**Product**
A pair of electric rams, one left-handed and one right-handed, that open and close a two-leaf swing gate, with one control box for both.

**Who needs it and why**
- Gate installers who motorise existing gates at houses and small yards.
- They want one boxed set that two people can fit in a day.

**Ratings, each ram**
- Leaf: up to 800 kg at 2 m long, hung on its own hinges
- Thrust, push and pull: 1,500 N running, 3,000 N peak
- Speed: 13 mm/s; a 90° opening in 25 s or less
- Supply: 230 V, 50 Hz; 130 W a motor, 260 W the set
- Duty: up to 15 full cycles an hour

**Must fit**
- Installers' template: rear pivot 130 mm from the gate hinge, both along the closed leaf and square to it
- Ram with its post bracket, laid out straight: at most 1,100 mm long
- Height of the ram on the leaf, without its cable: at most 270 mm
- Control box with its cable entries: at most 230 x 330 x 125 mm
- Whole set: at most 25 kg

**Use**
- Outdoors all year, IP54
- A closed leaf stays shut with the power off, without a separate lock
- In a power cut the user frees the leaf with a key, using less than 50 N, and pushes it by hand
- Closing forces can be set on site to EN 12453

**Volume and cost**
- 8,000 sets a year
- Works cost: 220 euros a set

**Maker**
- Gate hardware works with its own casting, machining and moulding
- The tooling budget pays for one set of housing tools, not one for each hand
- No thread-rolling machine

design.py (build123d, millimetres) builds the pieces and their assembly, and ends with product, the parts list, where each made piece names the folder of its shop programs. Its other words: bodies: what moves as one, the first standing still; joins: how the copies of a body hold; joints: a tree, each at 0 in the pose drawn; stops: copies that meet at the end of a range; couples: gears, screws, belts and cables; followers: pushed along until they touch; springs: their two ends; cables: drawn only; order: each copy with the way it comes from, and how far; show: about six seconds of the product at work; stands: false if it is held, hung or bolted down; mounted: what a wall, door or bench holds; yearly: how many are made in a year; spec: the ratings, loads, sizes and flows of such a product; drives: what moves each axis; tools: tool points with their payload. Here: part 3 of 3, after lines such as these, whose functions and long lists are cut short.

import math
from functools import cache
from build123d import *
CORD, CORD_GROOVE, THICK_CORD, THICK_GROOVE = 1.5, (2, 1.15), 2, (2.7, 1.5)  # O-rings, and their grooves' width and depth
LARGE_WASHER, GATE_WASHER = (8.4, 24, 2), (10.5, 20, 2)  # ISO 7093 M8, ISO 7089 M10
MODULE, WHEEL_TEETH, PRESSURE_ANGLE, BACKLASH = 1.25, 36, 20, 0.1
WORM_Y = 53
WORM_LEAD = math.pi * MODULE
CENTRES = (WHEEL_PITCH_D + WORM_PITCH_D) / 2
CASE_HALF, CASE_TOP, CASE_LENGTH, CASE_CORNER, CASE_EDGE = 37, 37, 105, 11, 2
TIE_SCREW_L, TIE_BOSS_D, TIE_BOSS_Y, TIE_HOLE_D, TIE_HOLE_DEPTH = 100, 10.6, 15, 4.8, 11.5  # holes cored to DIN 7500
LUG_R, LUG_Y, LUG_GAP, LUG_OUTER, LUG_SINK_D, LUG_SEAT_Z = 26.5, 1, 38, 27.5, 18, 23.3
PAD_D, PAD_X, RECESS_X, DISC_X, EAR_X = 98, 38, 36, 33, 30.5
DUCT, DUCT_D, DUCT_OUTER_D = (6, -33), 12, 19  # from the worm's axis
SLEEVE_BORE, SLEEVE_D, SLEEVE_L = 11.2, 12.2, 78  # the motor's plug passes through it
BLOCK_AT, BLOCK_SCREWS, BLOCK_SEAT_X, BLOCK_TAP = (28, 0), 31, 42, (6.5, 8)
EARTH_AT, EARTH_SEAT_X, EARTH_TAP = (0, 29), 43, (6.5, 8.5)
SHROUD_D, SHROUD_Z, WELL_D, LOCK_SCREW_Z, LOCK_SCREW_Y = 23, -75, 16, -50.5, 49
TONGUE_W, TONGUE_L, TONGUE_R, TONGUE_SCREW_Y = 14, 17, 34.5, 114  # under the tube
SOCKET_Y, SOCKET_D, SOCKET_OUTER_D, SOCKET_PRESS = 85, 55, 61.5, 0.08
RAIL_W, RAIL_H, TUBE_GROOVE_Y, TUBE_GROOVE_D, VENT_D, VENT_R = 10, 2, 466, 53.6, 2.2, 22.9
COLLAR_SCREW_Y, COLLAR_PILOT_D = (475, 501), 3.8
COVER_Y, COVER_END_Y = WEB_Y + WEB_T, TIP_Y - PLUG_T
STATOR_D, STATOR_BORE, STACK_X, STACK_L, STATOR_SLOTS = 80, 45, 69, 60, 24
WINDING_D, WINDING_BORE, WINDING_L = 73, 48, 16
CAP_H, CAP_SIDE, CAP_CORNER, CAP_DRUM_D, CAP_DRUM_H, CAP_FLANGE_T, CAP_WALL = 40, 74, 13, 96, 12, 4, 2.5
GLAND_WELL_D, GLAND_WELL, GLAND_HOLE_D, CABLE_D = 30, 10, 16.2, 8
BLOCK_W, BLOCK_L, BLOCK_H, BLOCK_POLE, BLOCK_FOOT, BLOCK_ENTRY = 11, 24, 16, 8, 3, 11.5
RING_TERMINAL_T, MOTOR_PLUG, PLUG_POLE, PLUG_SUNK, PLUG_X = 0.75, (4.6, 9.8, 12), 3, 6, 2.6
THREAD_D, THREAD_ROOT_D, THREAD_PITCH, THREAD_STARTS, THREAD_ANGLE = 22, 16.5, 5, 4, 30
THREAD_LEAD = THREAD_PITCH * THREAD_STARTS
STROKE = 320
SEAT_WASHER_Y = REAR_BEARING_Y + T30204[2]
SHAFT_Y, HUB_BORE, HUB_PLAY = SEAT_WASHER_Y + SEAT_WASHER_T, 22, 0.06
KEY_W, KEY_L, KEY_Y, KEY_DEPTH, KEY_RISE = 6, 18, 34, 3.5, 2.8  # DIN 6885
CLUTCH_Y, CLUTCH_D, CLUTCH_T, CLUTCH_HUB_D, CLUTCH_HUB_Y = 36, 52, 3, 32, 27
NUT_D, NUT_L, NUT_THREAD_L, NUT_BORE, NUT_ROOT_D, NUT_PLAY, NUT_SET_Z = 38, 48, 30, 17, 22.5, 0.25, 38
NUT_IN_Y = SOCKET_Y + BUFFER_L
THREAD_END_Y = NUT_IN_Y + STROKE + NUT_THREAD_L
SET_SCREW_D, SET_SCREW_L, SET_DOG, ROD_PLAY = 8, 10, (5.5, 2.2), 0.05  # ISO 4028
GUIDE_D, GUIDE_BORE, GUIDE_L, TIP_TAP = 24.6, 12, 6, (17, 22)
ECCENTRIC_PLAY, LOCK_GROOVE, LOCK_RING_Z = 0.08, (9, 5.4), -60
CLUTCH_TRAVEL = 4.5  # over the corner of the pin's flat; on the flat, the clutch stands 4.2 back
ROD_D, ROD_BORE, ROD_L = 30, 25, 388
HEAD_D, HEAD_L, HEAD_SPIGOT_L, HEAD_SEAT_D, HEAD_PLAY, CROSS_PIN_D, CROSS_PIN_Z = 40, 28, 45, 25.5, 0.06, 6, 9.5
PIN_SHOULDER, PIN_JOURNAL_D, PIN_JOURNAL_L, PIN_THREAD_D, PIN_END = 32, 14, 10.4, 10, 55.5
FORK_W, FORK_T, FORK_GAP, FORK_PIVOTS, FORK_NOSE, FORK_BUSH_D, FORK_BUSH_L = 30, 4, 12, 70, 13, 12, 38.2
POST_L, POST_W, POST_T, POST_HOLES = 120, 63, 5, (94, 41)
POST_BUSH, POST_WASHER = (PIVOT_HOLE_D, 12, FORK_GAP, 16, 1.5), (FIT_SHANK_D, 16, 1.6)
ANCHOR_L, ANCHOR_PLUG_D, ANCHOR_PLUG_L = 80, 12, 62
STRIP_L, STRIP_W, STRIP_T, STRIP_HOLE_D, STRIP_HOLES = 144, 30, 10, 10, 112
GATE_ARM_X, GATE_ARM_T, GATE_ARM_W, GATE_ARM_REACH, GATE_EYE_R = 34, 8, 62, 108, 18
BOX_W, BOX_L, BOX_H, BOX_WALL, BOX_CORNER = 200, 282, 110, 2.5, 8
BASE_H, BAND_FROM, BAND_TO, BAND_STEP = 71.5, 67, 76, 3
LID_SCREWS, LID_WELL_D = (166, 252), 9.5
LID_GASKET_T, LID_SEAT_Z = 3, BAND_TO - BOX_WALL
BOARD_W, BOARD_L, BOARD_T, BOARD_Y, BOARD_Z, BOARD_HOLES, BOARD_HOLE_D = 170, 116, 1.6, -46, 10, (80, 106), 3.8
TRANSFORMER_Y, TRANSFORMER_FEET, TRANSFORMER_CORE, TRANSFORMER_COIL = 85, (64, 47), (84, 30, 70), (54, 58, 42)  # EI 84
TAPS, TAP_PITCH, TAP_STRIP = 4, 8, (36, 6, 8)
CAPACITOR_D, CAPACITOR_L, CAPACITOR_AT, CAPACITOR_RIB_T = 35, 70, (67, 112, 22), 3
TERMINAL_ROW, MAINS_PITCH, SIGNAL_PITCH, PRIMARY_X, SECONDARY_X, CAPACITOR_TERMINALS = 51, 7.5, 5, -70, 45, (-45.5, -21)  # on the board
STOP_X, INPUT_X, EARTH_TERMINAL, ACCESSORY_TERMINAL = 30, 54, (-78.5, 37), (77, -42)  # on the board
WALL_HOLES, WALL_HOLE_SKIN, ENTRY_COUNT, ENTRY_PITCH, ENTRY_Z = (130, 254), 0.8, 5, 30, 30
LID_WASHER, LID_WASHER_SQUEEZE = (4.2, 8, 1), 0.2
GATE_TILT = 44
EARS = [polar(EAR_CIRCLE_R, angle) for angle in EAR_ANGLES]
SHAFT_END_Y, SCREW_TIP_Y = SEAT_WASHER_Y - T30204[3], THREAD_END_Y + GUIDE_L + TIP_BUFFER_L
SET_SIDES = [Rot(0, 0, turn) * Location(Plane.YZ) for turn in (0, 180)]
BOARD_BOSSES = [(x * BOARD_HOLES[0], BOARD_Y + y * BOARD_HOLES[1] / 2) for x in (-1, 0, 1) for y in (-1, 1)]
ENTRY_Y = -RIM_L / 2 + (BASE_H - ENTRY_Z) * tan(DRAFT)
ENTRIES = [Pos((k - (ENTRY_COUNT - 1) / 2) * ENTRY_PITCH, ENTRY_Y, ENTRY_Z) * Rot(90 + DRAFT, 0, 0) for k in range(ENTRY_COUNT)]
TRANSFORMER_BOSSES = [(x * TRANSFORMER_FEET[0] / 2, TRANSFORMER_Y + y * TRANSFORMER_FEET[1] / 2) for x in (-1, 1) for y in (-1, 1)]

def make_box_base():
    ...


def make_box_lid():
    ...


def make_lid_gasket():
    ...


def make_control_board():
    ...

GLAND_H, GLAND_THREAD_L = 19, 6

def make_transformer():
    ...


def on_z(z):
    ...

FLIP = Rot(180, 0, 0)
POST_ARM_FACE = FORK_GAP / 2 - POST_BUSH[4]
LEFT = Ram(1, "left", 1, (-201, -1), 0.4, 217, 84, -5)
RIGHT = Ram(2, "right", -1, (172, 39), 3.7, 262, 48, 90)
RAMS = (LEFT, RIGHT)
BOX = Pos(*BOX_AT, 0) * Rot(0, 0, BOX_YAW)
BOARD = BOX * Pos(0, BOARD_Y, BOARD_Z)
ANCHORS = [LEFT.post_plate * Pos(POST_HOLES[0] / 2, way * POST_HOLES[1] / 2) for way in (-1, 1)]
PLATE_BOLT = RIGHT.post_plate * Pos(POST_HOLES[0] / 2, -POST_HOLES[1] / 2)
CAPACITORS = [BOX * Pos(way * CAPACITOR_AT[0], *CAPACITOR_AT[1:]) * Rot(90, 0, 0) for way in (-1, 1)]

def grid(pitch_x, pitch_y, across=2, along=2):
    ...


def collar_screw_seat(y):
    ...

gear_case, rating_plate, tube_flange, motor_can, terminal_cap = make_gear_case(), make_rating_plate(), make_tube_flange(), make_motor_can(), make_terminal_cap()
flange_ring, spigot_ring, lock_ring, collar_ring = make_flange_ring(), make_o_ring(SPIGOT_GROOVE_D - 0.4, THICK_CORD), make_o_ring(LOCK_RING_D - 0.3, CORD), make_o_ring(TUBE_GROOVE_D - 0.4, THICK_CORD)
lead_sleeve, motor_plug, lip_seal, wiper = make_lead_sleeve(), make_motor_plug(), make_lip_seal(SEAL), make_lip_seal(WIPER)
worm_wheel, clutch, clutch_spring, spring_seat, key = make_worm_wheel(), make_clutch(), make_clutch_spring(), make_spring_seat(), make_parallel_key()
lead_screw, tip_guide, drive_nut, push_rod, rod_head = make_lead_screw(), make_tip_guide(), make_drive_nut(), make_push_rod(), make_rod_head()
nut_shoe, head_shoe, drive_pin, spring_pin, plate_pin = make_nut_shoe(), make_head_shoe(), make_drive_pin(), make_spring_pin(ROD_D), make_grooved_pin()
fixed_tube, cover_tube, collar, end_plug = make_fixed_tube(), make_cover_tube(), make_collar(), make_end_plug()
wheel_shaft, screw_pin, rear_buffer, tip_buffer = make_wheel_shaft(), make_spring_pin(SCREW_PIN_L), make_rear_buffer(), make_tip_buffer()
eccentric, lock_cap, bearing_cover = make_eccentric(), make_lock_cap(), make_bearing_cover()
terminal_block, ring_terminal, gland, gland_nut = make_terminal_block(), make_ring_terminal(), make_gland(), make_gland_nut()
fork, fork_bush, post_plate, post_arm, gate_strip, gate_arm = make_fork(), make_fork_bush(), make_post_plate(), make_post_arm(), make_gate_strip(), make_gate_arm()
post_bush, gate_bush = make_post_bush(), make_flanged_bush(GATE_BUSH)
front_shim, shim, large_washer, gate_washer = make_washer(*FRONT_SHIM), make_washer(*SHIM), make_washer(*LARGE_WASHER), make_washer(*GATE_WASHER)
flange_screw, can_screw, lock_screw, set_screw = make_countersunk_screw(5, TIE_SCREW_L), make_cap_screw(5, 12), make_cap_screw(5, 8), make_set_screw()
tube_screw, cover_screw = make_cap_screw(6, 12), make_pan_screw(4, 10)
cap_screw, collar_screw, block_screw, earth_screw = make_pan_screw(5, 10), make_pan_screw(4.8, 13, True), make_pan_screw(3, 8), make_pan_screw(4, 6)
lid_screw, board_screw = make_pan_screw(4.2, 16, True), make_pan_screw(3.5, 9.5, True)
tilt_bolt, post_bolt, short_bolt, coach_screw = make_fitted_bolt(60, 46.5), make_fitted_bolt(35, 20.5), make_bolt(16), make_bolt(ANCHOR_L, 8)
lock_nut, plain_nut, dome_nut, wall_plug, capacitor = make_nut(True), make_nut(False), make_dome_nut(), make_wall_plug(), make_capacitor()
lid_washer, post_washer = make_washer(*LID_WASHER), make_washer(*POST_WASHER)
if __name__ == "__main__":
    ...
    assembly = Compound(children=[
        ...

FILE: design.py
        *[ram.tube * Pos(HUB_BORE / 2 - KEY_DEPTH, 0, KEY_Y) * Rot(0, 90, 0) * key for ram in RAMS],  # Key
        *[ram.tube * clutch for ram in RAMS],  # Clutch
        *[ram.tube * on_z(SHAFT_Y) * clutch_spring for ram in RAMS],  # Clutch spring
        *[ram.tube * on_z(SEAT_WASHER_Y) * spring_seat for ram in RAMS],  # Spring seat
        *[ram.lock * Rot(0, 0, 90) * eccentric for ram in RAMS],  # Eccentric
        *[ram.lock * on_z(LOCK_RING_Z) * lock_ring for ram in RAMS],  # Lock ring
        *[ram.tube * Pos(0, -LOCK_SCREW_Z, LOCK_SCREW_Y) * lock_screw for ram in RAMS],  # Lock screw
        *[ram.lock * on_z(SHROUD_Z) * lock_cap for ram in RAMS],  # Lock cap
        *[ram.tube * on_z(SOCKET_Y) * rear_buffer for ram in RAMS],  # Rear buffer
        *[ram.tube * on_z(THREAD_END_Y + GUIDE_L) * tip_buffer for ram in RAMS],  # Tip buffer
        *[ram.tube * on_z(THREAD_END_Y) * tip_guide for ram in RAMS],  # Tip guide
        *[ram.tube * on_z(SCREW_TIP_Y) * large_washer for ram in RAMS],  # Tip washer
        *[ram.tube * on_z(SCREW_TIP_Y + LARGE_WASHER[2]) * short_bolt for ram in RAMS],  # Tip bolt
        *[ram.nut * drive_nut for ram in RAMS],  # Drive nut
        *[ram.nut * nut_shoe for ram in RAMS],  # Nut shoe
        *[ram.nut * side * Pos(0, NUT_SET_Z, ROD_D / 2 - SET_DOG[1] + SET_SCREW_L) * set_screw for ram in RAMS for side in SET_SIDES],  # Set screw
        *[ram.nut * on_z(NUT_THREAD_L) * push_rod for ram in RAMS],  # Push rod
        *[ram.head * rod_head for ram in RAMS],  # Rod head
        *[ram.head * on_z(-HEAD_L / 2 - CROSS_PIN_Z) * Rot(90, 0, 0) * on_z(ROD_D / 2) * spring_pin for ram in RAMS],  # Spring pin
        *[ram.head * head_shoe for ram in RAMS],  # Head shoe
        *[ram.pin * drive_pin for ram in RAMS],  # Drive pin
        *[ram.tube * fixed_tube for ram in RAMS],  # Fixed tube
        *[ram.tube * Pos(0, TONGUE_R, TONGUE_SCREW_Y) * Rot(-90, 0, 0) * tube_screw for ram in RAMS],  # Tube screw
        *[ram.tube * on_z(TUBE_GROOVE_Y + THICK_GROOVE[0] / 2) * collar_ring for ram in RAMS],  # Collar ring
        *[ram.tube * collar for ram in RAMS],  # Collar
        *[ram.tube * on_z(COVER_Y) * wiper for ram in RAMS],  # Wiper
        *[ram.tube * collar_screw_seat(y) * collar_screw for ram in RAMS for y in COLLAR_SCREW_Y],  # Collar screw
        *[ram.slot * cover_tube for ram in RAMS],  # Cover tube
        *[ram.tube * on_z(COVER_END_Y) * end_plug for ram in RAMS],  # End plug
        *[ram.block * terminal_block for ram in RAMS],  # Terminal block
        *[ram.block * Pos(PLUG_X, 0, BLOCK_H - PLUG_SUNK) * motor_plug for ram in RAMS],  # Motor plug
        *[ram.block * at * on_z(BLOCK_FOOT) * block_screw for ram in RAMS for at in grid(1, BLOCK_SCREWS, 1)],  # Block screw
        *[ram.earth * ring_terminal for ram in RAMS],  # Earth terminal
        *[ram.earth * on_z(RING_TERMINAL_T) * earth_screw for ram in RAMS],  # Earth screw
        *[ram.cap * terminal_cap for ram in RAMS],  # Terminal cap
        *[ram.cap * Pos(*ear, CAP_FLANGE_T) * cap_screw for ram in RAMS for ear in EARS],  # Cap screw
        *[ram.gland * gland for ram in RAMS],  # Gland
        *[ram.gland * on_z(-CAP_WALL) * FLIP * gland_nut for ram in RAMS],  # Gland nut
        *[ram.fork * fork for ram in RAMS],  # Fork
        *[ram.fork * fork_bush for ram in RAMS],  # Fork bush
        *[ram.eye * on_z(-LUG_SEAT_Z) * FLIP * tilt_bolt for ram in RAMS],  # Tilt bolt
        *[ram.eye * on_z(LUG_SEAT_Z) * lock_nut for ram in RAMS],  # Tilt nut
        *[ram.post_head * on_z(FORK_GAP / 2 + FORK_T) * post_bolt for ram in RAMS],  # Post bolt
        *[ram.post_head * FLIP * on_z(FORK_GAP / 2 + FORK_T) * post_washer for ram in RAMS],  # Post washer
        *[ram.post_head * FLIP * on_z(FORK_GAP / 2 + FORK_T + POST_WASHER[2]) * lock_nut for ram in RAMS],  # Post nut
        *[ram.post_bolt * on_z(POST_ARM_FACE) * post_bush for ram in RAMS],  # Post bush
        *[ram.post_arm * post_arm for ram in RAMS],  # Post arm
        *[ram.post_plate * post_plate for ram in RAMS],  # Post plate
        *[at * FLIP * coach_screw for at in ANCHORS],  # Coach screw
        *[at * on_z(POST_T) * wall_plug for at in ANCHORS],  # Wall plug
        PLATE_BOLT * on_z(-LARGE_WASHER[2]) * large_washer,  # Plate washer-1
        PLATE_BOLT * on_z(-LARGE_WASHER[2]) * FLIP * short_bolt,  # Plate bolt-1
        PLATE_BOLT * on_z(POST_T) * plain_nut,  # Plate nut-1
        *[ram.gate_arm * gate_arm for ram in RAMS],  # Gate arm
        *[ram.gate_arm * FLIP * gate_bush for ram in RAMS],  # Gate bush
        *[ram.gate_arm * Pos(0, GATE_ARM_REACH, -STRIP_W / 2) * Rot(-90, 0, 0) * gate_strip for ram in RAMS],  # Gate strip
        *[ram.pin * on_z(PIN_SHOULDER + PIN_JOURNAL_L) * gate_washer for ram in RAMS],  # Gate washer
        *[ram.pin * on_z(PIN_SHOULDER + PIN_JOURNAL_L + GATE_WASHER[2]) * dome_nut for ram in RAMS],  # Dome nut
        BOX * make_box_base(),  # Box base-1
        BOX * on_z((BASE_H + LID_SEAT_Z - LID_GASKET_T) / 2) * make_lid_gasket(),  # Lid gasket-1
        BOX * make_box_lid(),  # Box lid-1
        *[BOX * at * on_z(BAND_TO - LID_WASHER_SQUEEZE / 2) * lid_washer for at in grid(*LID_SCREWS)],  # Lid washer
        *[BOX * at * on_z(BAND_TO + LID_WASHER[2] - LID_WASHER_SQUEEZE) * lid_screw for at in grid(*LID_SCREWS)],  # Lid screw
        *[BOX * at * gland for at in ENTRIES],  # Box gland
        *[BOX * at * on_z(-BOX_WALL) * FLIP * gland_nut for at in ENTRIES],  # Box gland nut
        BOARD * make_control_board(),  # Control board-1
        BOX * Pos(0, TRANSFORMER_Y, BOARD_Z) * make_transformer(),  # Transformer-1
        *[BOX * Pos(*at, BOARD_Z + BOARD_T) * board_screw for at in BOARD_BOSSES + TRANSFORMER_BOSSES],  # Board screw
        *[at * capacitor for at in CAPACITORS],  # Capacitor
        *[at * FLIP * on_z(CAPACITOR_RIB_T) * plain_nut for at in CAPACITORS],  # Capacitor nut
    ])


# ================================================================ the product


def point(place, x=0, y=0, z=0):
    return [round(v, 3) for v in (place * Pos(x, y, z)).position]


def way(place, x, y, z):
    return [round(v, 6) for v in ((place * Pos(x, y, z)).position - place.position).normalized()]


def made(material, finish, **more):
    return {"material": material, "finish": finish, **more}


def bought(name, material, finish, grams, **more):
    return {"bought": name, "material": material, "finish": finish, "grams": grams, **more}


def thread(male, d, pitch, start, end):
    return {"male": male, "d": d, "pitch": pitch, "from": list(start), "to": list(end)}


def circlip_of(name, grams):
    return bought(name, "spring steel", "blackened steel", grams, flexible=True)


PAINT, BLACK, BOX_GREY = "#1c2430 paint", "#1e2026 plastic", "#cfcab8 plastic"
MOTOR = "frameless induction motor 80 x 60, bore 17, 4 poles, capacitor run, 230 V 50 Hz 130 W 1.1 A, 0.9 N m rated, 1.5 N m stalled, with 150 C thermal cut-out"
REAR_BEARING, FRONT_BEARING = "single-row tapered roller bearing ISO 355, 30204, 20 x 47 x 15.25", "single-row tapered roller bearing ISO 355, 32005, 25 x 47 x 15"
PIECES = {
    "Gear case": made("aluminium A380", PAINT),
    "Rating plate": made("aluminium 1050-H14", "aluminium"),
    "Tube flange": made("aluminium A380", PAINT),
    "Motor can": made("aluminium A380", PAINT),
    "Worm shaft": made("case-hardening steel 16MnCr5", "steel"),
    "Bearing cover": made("aluminium A380", "aluminium"),
    "Wheel shaft": made("steel C45", "steel"),
    "Lead screw": made("steel C45", "blackened steel"),
    "Rear buffer": made("TPU", "#d9a441 plastic"),
    "Tip buffer": made("TPU", "#d9a441 plastic"),
    "Post bush": made("phosphor bronze", "bronze"),
    "Worm wheel": made("phosphor bronze", "bronze"),
    "Clutch": made("sintered steel", "blackened steel"),
    "Clutch spring": made("spring steel", "steel"),
    "Spring seat": made("spring steel", "blackened steel"),
    "Eccentric": made("alloy steel 42CrMo4", "zinc steel"),
    "Tip guide": made("sintered bronze", "bronze"),
    "Drive nut": made("phosphor bronze", "bronze"),
    "Push rod": made("stainless steel 304", "stainless steel"),
    "Rod head": made("free-cutting steel 11SMnPb30", "zinc steel"),
    "Nut shoe": made("acetal (POM)", BLACK),
    "Head shoe": made("acetal (POM)", BLACK),
    "Drive pin": made("steel C45", "zinc steel"),
    "Fixed tube": made("aluminium 6063-T6", PAINT),
    "Collar": made("acetal (POM)", "#20262f plastic"),
    "Cover tube": made("aluminium 6063-T6", PAINT),
    "End plug": made("TPE", BLACK),
    "Terminal cap": made("PA6-GF30 V0", BLACK),
    "Fork": made("mild steel S235", "zinc steel"),
    "Fork bush": made("mild steel S235", "zinc steel"),
    "Post arm": made("mild steel S235", "zinc steel"),
    "Post plate": made("mild steel S235", "zinc steel"),
    "Gate arm": made("mild steel S235", "zinc steel"),
    "Gate strip": made("structural steel S355", "zinc steel"),
    "Box base": made("ASA", BOX_GREY),
    "Lid gasket": made("foam", "black rubber"),
    "Box lid": made("ASA", BOX_GREY),
    "Control board": made("FR4", "green"),
}
for name, piece in PIECES.items():
    piece["folder"] = name.lower().replace(" ", "_")

# Can, cap and tube screws go in with thread sealant. The tilt nut seats on the end of its bolt's shank and cannot pinch the lugs; the post nut only snugs the fork's legs to the bush.
# Gears, clutch, bearings, screw, rails and pivots are packed with tacky lithium EP grease, NLGI 2 (friction 0.1 at most): 3,000 N then ask 1 N m of the motor.
STANDARD = {
    "Can screw": "ISO4762 M5x12", "Lock screw": "ISO4762 M5x8", "Tube screw": "ISO4762 M6x12", "Cover screw": "ISO7045 M4x10",
    "Cap screw": "ISO7045 M5x10", "Collar screw": "TAPPING 4.8x13", "Block screw": "ISO7045 M3x8", "Earth screw": "ISO7045 M4x6",
    "Tip bolt": "ISO4017 M8x16", "Plate bolt": "ISO4017 M8x16",
    "Tilt nut": "ISO7040 M8", "Post nut": "ISO7040 M8", "Plate nut": "ISO4032 M8", "Capacitor nut": "ISO4032 M8",
    "Gate washer": "ISO7089 M10", "Dome nut": "DIN1587 M10", "Lid screw": "TAPPING 4.2x16", "Board screw": "TAPPING 3.5x9.5",
    "Spigot ring": "ORING 86x2", "Lock ring": "ORING 9.5x1.5", "Collar ring": "ORING 53x2",
    "Worm bearing inner": "BEARING 6202", "Worm bearing outer": "BEARING 6202",
}
PIECES |= {name: {"bought": size} for name, size in STANDARD.items()}
PIECES |= {
    "Stator": bought(MOTOR, "electrical steel M400-50A", "steel", 1180),
    "Winding": bought(MOTOR, "copper", "copper", 620),
    "Rotor": bought(MOTOR, "electrical steel M400-50A", "steel", 560),
    "Flange screw": bought("thread-forming countersunk tie screw M5 x 100, thread to DIN 7500, sealing coat under the head", "steel", "zinc steel", 15, threads=[thread(True, 5, -0.8, (0, 0, 25 - TIE_SCREW_L), (0, 0, -TIE_SCREW_L))]),
    "Plate pin": bought("grooved pin 2 x 3, round head, steel, ISO 8746", "steel", "zinc steel", 0.2),
    "Shim": bought("shim ring 15 x 21 x 1, steel, DIN 988", "steel", "steel", 1.3),
    "Worm circlip": circlip_of("shaft circlip DIN 471 15 x 1, groove 14.3 x 1.1", 0.7),
    "Wheel circlip": circlip_of("shaft circlip DIN 471 22 x 1.2, groove 21 x 1.3", 1.5),
    "Front shim": bought("shim ring 25 x 35 x 0.5, steel, DIN 988", "steel", "steel", 1.8),
    "Rear bearing inner": bought(REAR_BEARING, "bearing steel 100Cr6", "ground steel", 80),
    "Rear bearing outer": bought(REAR_BEARING, "bearing steel 100Cr6", "ground steel", 40),
    "Front bearing inner": bought(FRONT_BEARING, "bearing steel 100Cr6", "ground steel", 75),
    "Front bearing outer": bought(FRONT_BEARING, "bearing steel 100Cr6", "ground steel", 37),
    "Tilt bolt": bought("hexagon fitted bolt DIN 610 M8 x 60, 8.8, plain shank 9 x 46.5", "steel", "zinc steel", 34, threads=[thread(True, 8, 1.25, (0, 0, -46.5), (0, 0, -60))]),
    "Post bolt": bought("hexagon fitted bolt DIN 609 M8 x 35, 8.8, plain shank 9 x 20.5", "steel", "zinc steel", 21, threads=[thread(True, 8, 1.25, (0, 0, -20.5), (0, 0, -35))]),
    "Post washer": bought("plain washer ISO 7091 M8, 9 x 16 x 1.6", "steel", "zinc steel", 1.7),
    "Set screw": bought("dog point set screw ISO 4028 M8 x 10", "steel", "blackened steel", 2.5, threads=[thread(True, SET_SCREW_D, 1.25, (0, 0, 0), (0, 0, SET_DOG[1] - SET_SCREW_L))]),
    "Wave washer": bought("wave spring washer for bearing 6202, 34.6 x 29 x 0.4, 60 N", "spring steel", "blackened steel", 0.9, flexible=True),

    "Lip seal": bought("rotary shaft seal 25 x 35 x 7, type A, nbr", "rubber NBR", "black rubber", 9),
    "Flange ring": bought("O-ring, bore 95, cord 1.5, NBR 70", "rubber NBR", "black rubber", 0.7),
    "Lead sleeve": bought("silicone insulating sleeve 11 x 0.5, 78 long", "silicone", "white rubber", 1.7),
    "Motor plug": bought("keyed crimp plug, 3 poles, 3 mm pitch, 600 V 5 A", "PA6", BLACK, 1),
    "Wiper": bought("rod wiper 30 x 38 x 5, nbr", "rubber NBR", "black rubber", 3),
    "Key": bought("parallel key DIN6885 A 6 x 6 x 18, steel C45", "steel C45", "steel", 4.7),
    "Lock cap": bought("push-in sealing plug for a 16 hole, head 23", "TPE", BLACK, 1),
    "Tip washer": bought("large or penny washer ISO7093 M8, 24 x 2, zinc steel", "steel", "zinc steel", 6.2),
    "Plate washer": bought("large or penny washer ISO7093 M8, 24 x 2, zinc steel", "steel", "zinc steel", 6.2),
    "Spring pin": bought("slotted spring pin ISO 8752 6 x 30, heavy duty, 26.04 kN", "spring steel", "blackened steel", 4),
    "Screw pin": bought("slotted spring pin ISO 8752 6 x 24, heavy duty, 26.04 kN", "spring steel", "blackened steel", 3.2),
    "Gate bush": bought("flanged sintered bush 14 x 18 x 10, flange 22 x 2", "sintered bronze", "bronze", 8),
    "Terminal block": bought("screw terminal block, 3 poles, 2.5 mm2, with a keyed socket, 450 V 5 A", "PA6", "white plastic", 11),
    "Earth terminal": bought("short bare crimp ring terminal M4, 1.5 mm2", "copper", "tin", 0.5),
    "Gland": bought("cable gland M16 x 1.5, cable 5 to 9 mm, IP68", "PA6", BLACK, 6, threads=[thread(True, 16, 1.5, (0, 0, 0), (0, 0, -GLAND_THREAD_L))]),
    "Gland nut": bought("hex lock nut M16x1.5, 19 across flats, 2.8 high", "brass", "nickel-plated", 2, threads=[thread(False, 16, 1.5, (0, 0, 0), (0, 0, 2.8))]),
    "Coach screw": bought("coach screw DIN 571 8 x 80", "steel", "zinc steel", 29, threads=[thread(True, 8, -3.6, (0, 0, -12), (0, 0, -ANCHOR_L))]),
    "Wall plug": bought("nylon wall plug 12 x 60", "PA6", "#e4dde6 plastic", 4),
    "Lid washer": bought("flat rubber sealing washer 4.2 x 8 x 1, EPDM", "rubber EPDM", "black rubber", 0.1),
    "Transformer": bought("safety transformer EI 84, 230 V to 24 V, 30 VA, motor taps 85, 130, 180 and 230 V at 2.2 A, with feet, leads and thermal fuse", "electrical steel M400-50A", "steel", 1500),
    "Capacitor": bought("motor run capacitor 8 uF 450 V, case 35 x 70 with M8 stud and 250 mm leads", "PP", "white plastic", 85, threads=[thread(True, 8, 1.25, (0, 0, 0), (0, 0, -10))]),
}
PIECES |= {"Box gland": PIECES["Gland"], "Box gland nut": PIECES["Gland nut"]}

THRUST, RUNNING_THRUST, MOTOR_RPM, LEAF_KG = 3000, 1500, 1400, 800
TILT_RANGE = 84
SWING_RANGE = {LEFT: (-105, 90), RIGHT: (-85, 105)}  # the post plate's short end meets the fork, its long end the tilt bolt


def bodies_of(ram):
    links = {
        "rod": ["Drive nut", "Nut shoe", "Push rod", "Rod head", "Spring pin", "Head shoe", "Drive pin", "Gate washer", "Dome nut"],
        "screw": ["Lead screw", "Wheel shaft", "Screw pin", "Rear bearing inner", "Front bearing inner", "Front shim", "Wheel circlip", "Key", "Clutch spring", "Spring seat", "Tip guide", "Tip buffer", "Tip washer", "Tip bolt"],
        "wheel": ["Worm wheel"],
        "clutch": ["Clutch"],
        "rotor": ["Worm shaft", "Rotor", "Shim", "Worm circlip"],
        "release": ["Eccentric", "Lock ring"],
        "fork": ["Fork", "Fork bush", "Post bolt", "Post washer", "Post nut"],
        "post bracket": ["Post plate", "Post arm", "Post bush"],
        "gate bracket": ["Gate arm", "Gate strip", "Gate bush"],
    }
    bodies = {ram.link(link): [ram.copy(piece) for piece in pieces] for link, pieces in links.items()}
    bodies[ram.link("rod")] += ram.copies("Set screw", 2)
    bodies[ram.link("rotor")] += ram.copies("Worm bearing inner", 2)
    bodies[ram.link("post bracket")] += ram.copies("Coach screw", 2) + ram.copies("Wall plug", 2) if ram is LEFT else ["Plate washer-1", "Plate bolt-1", "Plate nut-1"]
    return bodies


def joins_of(ram):
    pressed = [("Stator", "Motor can"), ("Rotor", "Worm shaft"), ("Lip seal", "Gear case"), ("Rear bearing outer", "Gear case"), ("Front bearing outer", "Tube flange"),
               ("Lead sleeve", "Gear case"), ("Key", "Wheel shaft"), ("Fixed tube", "Tube flange"), ("Wiper", "Collar"), ("End plug", "Cover tube"),
               ("Spring pin", "Rod head"), ("Drive pin", "Rod head"), ("Post bush", "Post arm"), ("Gate bush", "Gate arm"), ("Screw pin", "Wheel shaft"),
               ("Rear bearing inner", "Wheel shaft"), ("Front bearing inner", "Wheel shaft"), ("Rear buffer", "Tube flange"), ("Lock cap", "Gear case"), ("Motor plug", "Terminal block")]
    locked = [("Lock screw", "Gear case"), ("Tip bolt", "Lead screw"), ("Dome nut", "Drive pin")]  # thread locker
    welded = [("Fork bush", "Fork"), ("Post arm", "Post plate"), ("Gate strip", "Gate arm")]
    return ([[ram.copy(a), ram.copy(b), how] for how, pairs in (("press", pressed), ("weld", welded), ("snap", [("Wheel circlip", "Wheel shaft")]), ("glue", locked)) for a, b in pairs]
            + [[ring, ram.copy("Worm shaft"), "press"] for ring in ram.copies("Worm bearing inner", 2)]
            + [[screw, ram.copy("Drive nut"), "glue"] for screw in ram.copies("Set screw", 2)]
            + [[pin, ram.copy("Gear case"), "press"] for pin in ram.copies("Plate pin", 2)])


def joints_of(ram):
    def joint(name, kind, on, moves, place, axis=(0, 0, 1), **more):
        return {"name": ram.link(name), "type": kind, "on": ram.link(on) if on else "frame", "moves": ram.link(moves), "at": point(place), "axis": way(place, *axis), **more}

    return [
        joint("stroke", "slide", None, "rod", ram.head, range=[-ram.out, STROKE - ram.out], after={ram.link("gate pivot"): -GATE_TILT}),
        joint("screw", "hinge", None, "screw", ram.tube * on_z(WORM_Y)),
        joint("wheel", "hinge", None, "wheel", ram.tube * on_z(WORM_Y)),
        joint("rotor", "hinge", None, "rotor", ram.case * Pos(0, WORM_Y, -CENTRES), (1, 0, 0)),
        joint("clutch", "slide", "wheel", "clutch", ram.tube * on_z(CLUTCH_Y), range=[-CLUTCH_TRAVEL, 0]),
        joint("release", "hinge", None, "release", ram.lock * on_z(LOCK_SCREW_Z), holds_by=[ram.copy("Lock ring"), ram.copy("Gear case")]),
        joint("tilt", "hinge", None, "fork", ram.eye, range=[-TILT_RANGE - ram.tilt, TILT_RANGE - ram.tilt], holds_by="load", after={ram.link("post pivot"): -ram.swing}),
        joint("post pivot", "hinge", "fork", "post bracket", ram.post_bolt, range=[end - ram.swing for end in SWING_RANGE[ram]],
              holds_by=[ram.copy("Post bush"), ram.copy("Fork")], after={ram.link("tilt"): -ram.tilt}),
        joint("gate pivot", "hinge", "rod", "gate bracket", ram.gate, (1, 0, 0), range=[-2 * GATE_TILT, 0], holds_by="load"),
    ]


def couples_of(ram):
    def couple(follows, drive, ratio, *between, **more):
        return {"follows": ram.link(follows), "drive": ram.link(drive), "ratio": ratio, "between": [ram.copy(piece) for piece in between], **more}

    return [
        couple("screw", "stroke", -360 / THREAD_LEAD, "Lead screw", "Drive nut", starts=THREAD_STARTS),
        couple("wheel", "screw", 1, "Clutch", "Key"),
        couple("rotor", "wheel", WHEEL_TEETH, "Worm shaft", "Worm wheel"),
    ]


def put(copies, place=None, direction=(0, 0, 1), travel=30, **more):
    step = {"put": [copies] if isinstance(copies, str) else copies}
    return step | {"from": way(place, *direction), "travel": travel, **more} if place else step


def numbered(piece, count):
    return [f"{piece}-{k}" for k in range(1, count + 1)]


def aside(name, steps, *place, **more):
    return [{"group": name, "steps": steps}, put("@" + name, *place, **more)]


ANCHOR_STEPS = {
    LEFT: [put(numbered("Coach screw", 2), LEFT.post_plate, (0, 0, -1), ANCHOR_L), put(numbered("Wall plug", 2), LEFT.post_plate, travel=ANCHOR_L)],
    RIGHT: [put("Plate washer-1", PLATE_BOLT, (0, 0, -1), 10), put("Plate bolt-1", PLATE_BOLT, (0, 0, -1), 20), put("Plate nut-1", PLATE_BOLT, travel=12)],
}


def order_of(ram):
    c, cs, tube, worm, back = ram.copy, ram.copies, ram.tube, ram.worm, (0, 0, -1)
    fixed_bearing, motor_bearing = (list(rings) for rings in zip(cs("Worm bearing inner", 2), cs("Worm bearing outer", 2)))
    (can_ring, cap_ring), (rear_screw, front_screw) = cs("Spigot ring", 2), cs("Collar screw", 2)

    def unit(name, steps, *place, **more):
        return aside(ram.link(name), steps, *place, **more)

    return [
        put(c("Gear case")),
        put(c("Rating plate"), ram.plate), put(cs("Plate pin", 2), ram.plate),
        put(c("Rear bearing outer"), tube, travel=CASE_LENGTH),
        *unit("screw unit", [put(c("Wheel shaft")), put(c("Lead screw"), tube, travel=20), put(c("Screw pin"), tube, (1, 0, 0), 30), put(c("Front shim"), tube, travel=410), put(c("Front bearing inner"), tube, travel=410),
                             put(c("Worm wheel"), tube, back, 60), put(c("Wheel circlip"), tube, back, 50), put(c("Key"), tube, (1, 0, 0), 10), put(c("Clutch"), tube, back, 45),
                             # the press ram's pilot carries seat and cone onto the shaft against the spring; the cone then keeps them all
                             put(c("Clutch spring"), tube, back), put(c("Spring seat"), tube, back, 20), put(c("Rear bearing inner"), tube, back, 20)], tube, travel=CASE_LENGTH),
        *unit("lock unit", [put(c("Eccentric")), put(c("Lock ring"), ram.lock, back, 15)], ram.lock, back, 55),
        put(c("Lock screw"), tube, travel=65), put(c("Lock cap"), ram.lock, back, 8),
        *unit("flange unit", [put(c("Tube flange")), put(c("Front bearing outer"), tube, back, 20), put(c("Rear buffer"), tube, travel=45), put(c("Flange ring"), tube, travel=25)], tube, travel=410),
        put(cs("Flange screw", 4), tube, travel=TIE_SCREW_L + 5),
        put(c("Lip seal"), worm, travel=20),
        *unit("rotor unit", [put(c("Worm shaft")), put(c("Rotor"), worm, travel=90), put(motor_bearing, worm, travel=15)], worm, travel=100, lead=WORM_LEAD, at=point(worm)),
        put(c("Shim"), worm, back, 20), put(fixed_bearing, worm, back, 20), put(c("Worm circlip"), worm, back, 10),
        put(c("Bearing cover"), ram.cap), put(cs("Cover screw", 3), ram.cap),
        # the motor's plug goes ahead through the sleeve, and its leads are drawn taut from the cap's side as the can closes; grease keeps the wave washer in its seat
        put(c("Lead sleeve"), ram.cap, travel=SLEEVE_L + 2), put(can_ring, worm, travel=115),
        *unit("stator unit", [put(c("Motor can")), put(c("Wave washer"), worm, back, 115), put([c("Stator"), c("Winding")], worm, back, 110)], worm, travel=115),
        put(cs("Can screw", 3), worm, travel=20),
        put(c("Drive nut"), tube, travel=SCREW_TIP_Y - NUT_IN_Y - ram.out + 13, lead=THREAD_LEAD, at=point(tube)),
        put(c("Tip guide"), tube, travel=20), put(c("Tip buffer"), tube, travel=15), put(c("Tip washer"), tube, travel=10), put(c("Tip bolt"), tube, travel=20),
        put(c("Push rod"), tube, travel=355 - ram.out), put(c("Nut shoe"), tube, travel=ROD_L + NUT_L),
        *[put(screw, ram.nut * side, travel=12) for screw, side in zip(cs("Set screw", 2), SET_SIDES)],
        put(c("Fixed tube"), tube, travel=435 + ram.out), put(c("Tube screw"), tube, (0, 1, 0), 16), put(c("Collar ring"), tube, travel=50 + ram.out),
        *unit("collar unit", [put(c("Collar")), put(c("Wiper"), tube)], tube, travel=50 + ram.out),
        put(rear_screw, tube, (0, 1, 0), 16),
        *unit("head unit", [put(c("Rod head")), put(c("Head shoe"), tube, travel=35), put(c("Drive pin"), ram.pin, travel=45)], tube, travel=HEAD_SPIGOT_L + 5),
        put(c("Spring pin"), tube, (0, -1, 0), 35),
        put(c("Cover tube"), tube, travel=60 + ram.out), put(front_screw, tube, (0, 1, 0), 16), put(c("End plug"), tube, travel=12),
        put(c("Terminal block"), ram.cap), put(cs("Block screw", 2), ram.cap), put(c("Motor plug"), ram.cap), put(c("Earth terminal"), ram.cap), put(c("Earth screw"), ram.cap),
        put(cap_ring, ram.cap),
        *unit("cap unit", [put(c("Terminal cap")), put(c("Gland"), ram.cap, travel=20), put(c("Gland nut"), ram.cap, back)], ram.cap),
        put(cs("Cap screw", 3), ram.cap, travel=20),
        *unit("fork unit", [put(c("Fork")), put(c("Fork bush"), ram.fork, travel=40),
                            *unit("post unit", [put(c("Post plate")), put(c("Post arm"), ram.post_plate, back, 10), put(c("Post bush"), ram.post_bolt, travel=15)], ram.post_plate, travel=45),
                            put(c("Post bolt"), ram.post_head, travel=42), put(c("Post washer"), ram.post_head, back, 18), put(c("Post nut"), ram.post_head, back, 25), *ANCHOR_STEPS[ram]], ram.eye, (0, -1, 0), 45),
        put(c("Tilt bolt"), ram.eye, back, 70), put(c("Tilt nut"), ram.eye, travel=15),
        *unit("gate unit", [put(c("Gate arm")), put(c("Gate strip"), ram.gate_arm, back, 10), put(c("Gate bush"), ram.gate_arm, back, 12)], ram.pin, travel=35),
        put(c("Gate washer"), ram.pin, travel=15), put(c("Dome nut"), ram.pin, travel=15),
    ]


BOX_STEPS = [
    put("Box base-1"), put(numbered("Box gland", ENTRY_COUNT), BOX * ENTRIES[0], travel=10), put(numbered("Box gland nut", ENTRY_COUNT), BOX * ENTRIES[0], (0, 0, -1), 8),
    put(numbered("Capacitor", 2), BOX, travel=BASE_H), put(numbered("Capacitor nut", 2), BOX, (0, 1, 0), 9),
    put(["Control board-1", "Transformer-1"], BOX, travel=BASE_H), put(numbered("Board screw", 10), BOX, travel=BASE_H),
    put("Lid gasket-1", BOX, travel=10), put("Box lid-1", BOX, travel=15), put(numbered("Lid washer", 4), BOX, travel=35), put(numbered("Lid screw", 4), BOX, travel=45),
]


def cable(d, finish, place, points, start, end):
    """From start's direction to end's, through points of the place; in between it heads from neighbour to neighbour."""
    spots = [Vector(p) for p in points]
    headings = [start] + [tuple((b - a).normalized() + (c - b).normalized()) for a, b, c in zip(spots, spots[1:], spots[2:])] + [end]
    return {"d": d, "finish": finish, "through": [["frame", point(place, *p), way(place, *heading)] for p, heading in zip(points, headings)]}


CORE_D, LEAD_D = 2.2, 1.6
CORES = ("brown rubber", "black rubber", "grey rubber")  # open, close, common
EARTH = "#b9c22a rubber"
GLAND_INNER_X = PAD_X + CAP_H - GLAND_WELL - GLAND_THREAD_L
GLAND_OUTER_X = PAD_X + CAP_H - GLAND_WELL + GLAND_H


def wires_of(ram):
    """Under the cap: the cable's cores to the block and the earth screw, and the motor's leads through the duct to their plug"""
    def wire(d, finish, points, start, end):
        turned = lambda along, up, x: (-ram.hand * x, along, up)
        return cable(d, finish, ram.case, [ram.under_cap(*p) for p in points], turned(*start), turned(*end))

    inward, outward, wires = (0, 0, -1), (0, 0, 1), []
    entry, top, mouth = BLOCK_AT[0] - BLOCK_W / 2, BLOCK_SEAT_X + BLOCK_H - PLUG_SUNK + MOTOR_PLUG[2], GLAND_INNER_X + 1
    # The right ram's motor faces the other way, so its cable's open and close cores change poles: both rams then open together.
    cores = CORES if ram is LEFT else (CORES[1], CORES[0], CORES[2])
    for number, core, lead in zip((-1, 0, 1), cores, CORES):
        pole = -ram.hand * number
        up, level = pole * BLOCK_POLE, BLOCK_SEAT_X + BLOCK_ENTRY
        wires.append(wire(CORE_D, core, [(2 - 1.6 * abs(pole), 2.2 * pole, mouth), (12, 0.8 * up, level + 0.9), (entry + 3, up, level)], inward, (1, 0, 0)))
        along, low, pin = DUCT[0] - 1.8 * pole, DUCT[1] + 1, (BLOCK_AT[0] + PLUG_X, pole * PLUG_POLE)
        wires.append(wire(LEAD_D, lead, [(along, low + 4, WINDING_L - STACK_X), (along, low, -PAD_X), (along, low, PAD_X - 2), (along + 1, low + 2, 49), (along + 12, low + 8 + pole, 65 + 2 * pole),
                                         (pin[0] - 1.5, pin[1] - 7, top + 6.5 + 1.8 * pole), (*pin, top + 1), (*pin, top - 3)], outward, inward))
    wires.append(wire(CORE_D, EARTH, [(-2, 0, mouth), (-11, 3, 55), (-24, 15, 52.5), (-20, EARTH_AT[1] - 1.5, 46), (-11, EARTH_AT[1], EARTH_SEAT_X + 1.65)], inward, (1, 0, 0)))
    return wires


def box_wires():
    """Transformer and capacitors to the board's rear terminals"""
    near, y, z, wires = (0, -1, 0), BOARD_Y + TERMINAL_ROW + 3, BOARD_Z + BOARD_T + 4, []
    coil, lid = TRANSFORMER_Y - TRANSFORMER_COIL[1] / 2, CAPACITOR_AT[1] - CAPACITOR_L + 2
    for pole in (0, 1):
        primary, secondary, lane = PRIMARY_X + pole * MAINS_PITCH, SECONDARY_X + pole * SIGNAL_PITCH, 33 - 4 * pole
        wires.append(cable(LEAD_D, "brown rubber", BOX, [(5 * pole - 16, coil, BOARD_Z + 22), (5 * pole - 24, lane + 10, 33), (-45, lane, 34), (primary + 3, y + 16, z + 8), (primary, y, z)], near, near))
        wires.append(cable(LEAD_D, "red rubber", BOX, [(11 + 5 * pole, coil, BOARD_Z + 22), (secondary - 16, 36, 22), (secondary - 2, y + 12, z), (secondary, y, z)], near, near))
        first, second = (x + pole * MAINS_PITCH for x in CAPACITOR_TERMINALS)
        wires.append(cable(LEAD_D, "blue rubber", BOX, [(8 * pole - 4 - CAPACITOR_AT[0], lid, CAPACITOR_AT[2]), (first - 12, 26, 18), (first, y, z)], near, near))
        wires.append(cable(LEAD_D, "blue rubber", BOX, [(CAPACITOR_AT[0] - 4 + 8 * pole, lid, CAPACITOR_AT[2]), (CAPACITOR_AT[0] - 20, lane - 3, 28), (10, lane - 3, 30), (second + 4, y + 15, z + 6), (second, y, z)], near, near))
    # the motors' live comes from the tap that the installer chooses, which sets the thrust
    tab, tap = ((TAPS - 1) * TAP_PITCH / 2, coil - TAP_STRIP[1] + 3, BOARD_Z + TRANSFORMER_CORE[2] / 2 + 12), PRIMARY_X + 2 * MAINS_PITCH
    return wires + [cable(LEAD_D, "black rubber", BOX, [tab, (tab[0] - 10, 38, 54), (-35, 27, 44), (tap + 2, y + 16, z + 10), (tap, y, z)], near, near)]


def field_wires():
    """Mains, motor, control and accessory cables from the board's terminals out through the glands, beyond which they are cut off"""
    back, y, z, wires = (0, 1, 0), BOARD_Y - TERMINAL_ROW - 3, BOARD_Z + BOARD_T + 4, []
    out, sheath = (ENTRIES[0] * on_z(1)).position - ENTRIES[0].position, ENTRY_Y + GLAND_THREAD_L + 1
    poles = [[PRIMARY_X, PRIMARY_X + MAINS_PITCH], *[[x + k * MAINS_PITCH for k in (-1, 0, 1)] for x in CAPACITOR_TERMINALS],
             [STOP_X + k * SIGNAL_PITCH for k in range(3)] + [INPUT_X + k * SIGNAL_PITCH for k in (0, 2, 3)], []]
    motor = (CORES[2], *CORES[:2])  # the terminals' order is common, open, close
    colours = [("brown rubber", "blue rubber"), motor, motor, ("red rubber",) * 3 + ("white rubber",) * 3, ()]
    for place, places, finishes in zip(ENTRIES, poles, colours):
        entry = place.position.X
        wires.append(cable(CABLE_D, "#ded6c8 rubber", BOX * place, [(0, 0, GLAND_H + 12), (0, 0, -GLAND_THREAD_L - 1)], (0, 0, -1), (0, 0, -1)))
        for k, (x, finish) in enumerate(zip(places, finishes)):
            start = (entry + 1.6 * (k % 3 - 1), sheath - 1, ENTRY_Z + 1.6 * (k // 3))
            wires.append(cable(LEAD_D, finish, BOX, [start, ((start[0] + x) / 2, (sheath + y) / 2 - 2, (ENTRY_Z + z) / 2 + 2 * k - 2), (x, y, z)], tuple(-out), back))
    for k, place in enumerate(ENTRIES[:3]):
        entry, high, pole = place.position.X, 38 + 2.5 * k, BOARD_Y + EARTH_TERMINAL[1] - (2 - k) * MAINS_PITCH
        wires.append(cable(LEAD_D, EARTH, BOX, [(entry, sheath - 1, ENTRY_Z + 2), (entry - 6, sheath + 12, high), (-78, y + 2, high), (-89, y + 20, high), (-90, pole - 18, high - 6),
                                                (-88.5, pole - 3.5, z + 2), (EARTH_TERMINAL[0] - 3, pole, z)], tuple(-out), (1, 0, 0)))
    for k in range(4):
        entry, high, pole = ENTRIES[4].position.X, 34 + 2 * k, BOARD_Y + ACCESSORY_TERMINAL[1] + k * SIGNAL_PITCH
        wires.append(cable(LEAD_D, "white rubber", BOX, [(entry + 1.6 * k - 2.4, sheath - 1, ENTRY_Z), (entry + 10, sheath + 12, high), (87, pole - 14, high - 4), (89, pole - 4, z + 4),
                                                         (ACCESSORY_TERMINAL[0] + 3, pole, z)], tuple(-out), (-1, 0, 0)))
    return wires


LOOP = [(-311, 72, 44), (-314, 112, 18), (-321, 155, 5), (-343, 200, 4), (-382, 281, 4), (-394, 337, 10), (-378, 392, 32), (-338, 420, 58), (-281, 434, 78), (-202, 446, 89),
        (-114, 476, 76), (-67, 494, 60), (-17, 494, 42), (23, 464, 25), (47, 413, 10)]
LOOP_END, LOOP_HEADING = (51, 375, 4), (0, -1, 0)
CORE_ENDS = [(8, 328, 2), (18, 322, 2), (28, 337, 5), (32, 316, 2)]


def outer_cables():
    floor, through_gland = Location(), [point(LEFT.cap, z=x - PAD_X) for x in (GLAND_INNER_X + 1, GLAND_OUTER_X)]
    white = cable(CABLE_D, "#ded6c8 rubber", floor, through_gland + LOOP + [LOOP_END], way(LEFT.cap, 0, 0, 1), LOOP_HEADING)
    white["through"][1][2] = way(LEFT.cap, 0, 0, 1)
    cores = [cable(CORE_D, finish, floor, [(LOOP_END[0] + 1.6 * k - 2.4, *LOOP_END[1:]), end], LOOP_HEADING, (-0.6, -0.8, 0)) for k, (finish, end) in enumerate(zip((*CORES, EARTH), CORE_ENDS))]
    stub = cable(CABLE_D, "black rubber", RIGHT.cap, [(0, 0, GLAND_INNER_X + 1 - PAD_X), (0, 0, CAP_H + 25)], (0, 0, 1), (0, 0, 1))
    return [white, stub] + cores


product = {
    "name": "Swing gate ram set",
    "yearly": 8000,
    "pieces": PIECES,
    "bodies": {"frame": ["Gear case-1"], **bodies_of(LEFT), **bodies_of(RIGHT)},
    "joins": joins_of(LEFT) + joins_of(RIGHT),
    "joints": joints_of(LEFT) + joints_of(RIGHT),
    # The wheel follows the screw only while the clutch is in; released, the screw turns alone
    "couples": couples_of(LEFT) + couples_of(RIGHT),
    "followers": [{"joint": ram.link("clutch"), "between": [ram.copy("Clutch"), ram.copy("Eccentric")], "toward": 1} for ram in RAMS],
    "springs": [{"copy": ram.copy("Clutch spring"), "from": [ram.link("screw"), point(ram.tube, z=SHAFT_Y)], "to": [ram.link("clutch"), point(ram.tube, z=CLUTCH_Y)]} for ram in RAMS],
    "stops": [{"joint": ram.link("stroke"), "at": end - ram.out, "between": [ram.copy("Drive nut"), ram.copy(stop)]} for ram in RAMS for end, stop in ((0, "Rear buffer"), (STROKE, "Tip guide"))],
    "drives": [{"joint": ram.link("stroke"), "by": [ram.copy("Stator"), ram.copy("Rotor")], "rated": RUNNING_THRUST, "peak": THRUST, "speed": round(MOTOR_RPM / 60 / WHEEL_TEETH * THREAD_LEAD), "brake": False} for ram in RAMS],
    # The leaf hangs on its own hinges; the pin only pushes and pulls it
    "tools": [{"on": ram.copy("Drive pin"), "at": point(ram.pin, z=GATE_ARM_X), "payload_kg": LEAF_KG} for ram in RAMS],
    # Supply: 230 V 50 Hz from the house's two-pole isolator to the board's L and N, fused 5 A; the cables to the supply, the rams and the buttons are cut where they leave the box.
    # 24 V AC, 1.25 A: the transformer, on leads from the board; fused 0.8 A, rectified, the relay coils, the flashing lamp, the electric lock and the radio card's socket.
    # 5 V, 20 mA: a regulator on the board, behind a resistor and a 30 V zener, for the controller and its trimmers.
    # Motors: 230 V, 1.1 A each, from the transformer's tap; 85 to 230 V give 400 to 3,000 N, and 4,100 N at a stall on the top tap. Behind a common main relay, a run relay and a direction relay (10 A) feed open or close and common; the run capacitor lies between open and close.
    # Each motor's four-core cable ends on the block and the earth screw under its cap; three leads from a keyed plug cross the case to the winding and its cut-out.
    # The stop button's closed loop feeds all relay coils, so it cuts both motors, by two contacts in series.
    # There is no brake and no encoder: the worm holds, and a timer ends the run at the gate's stops.
    "cables": outer_cables() + wires_of(LEFT) + wires_of(RIGHT) + box_wires() + field_wires(),
    "order": order_of(LEFT) + aside("right ram", order_of(RIGHT), BOX, travel=180) + aside("control box", BOX_STEPS, BOX, travel=180),
    "show": [
        {"move": {"left tilt": -LEFT.tilt, "right tilt": -RIGHT.tilt, "left gate pivot": -GATE_TILT, "right gate pivot": -GATE_TILT}, "seconds": 1},
        {"move": {"left stroke": 20 - LEFT.out, "right stroke": 20 - RIGHT.out, "left gate pivot": -70, "right gate pivot": -70, "left post pivot": 30, "right post pivot": -65}, "seconds": 2.5},
        {"move": {"left stroke": 300 - LEFT.out, "right stroke": 300 - RIGHT.out, "left gate pivot": -15, "right gate pivot": -15, "left post pivot": 0, "right post pivot": -90}, "seconds": 2.5},
    ],
    "stands": False,
    "mounted": ["Gear case-1", "Gear case-2", "Box base-1"],
    "spec": {
        "grams": 22500,  # 10 kg a ram; 2.5 kg for the box is an estimate
        "volts": 230, "watts": 260, "ip": 54,
        "loads": [{"on": ram.copy("Drive pin"), "newtons": THRUST, "way": way(ram.tube, 0, 0, sense), "at": point(ram.pin, z=GATE_ARM_X + GATE_ARM_T / 2)} for ram, sense in zip(RAMS, (-1, 1))],
    },
}
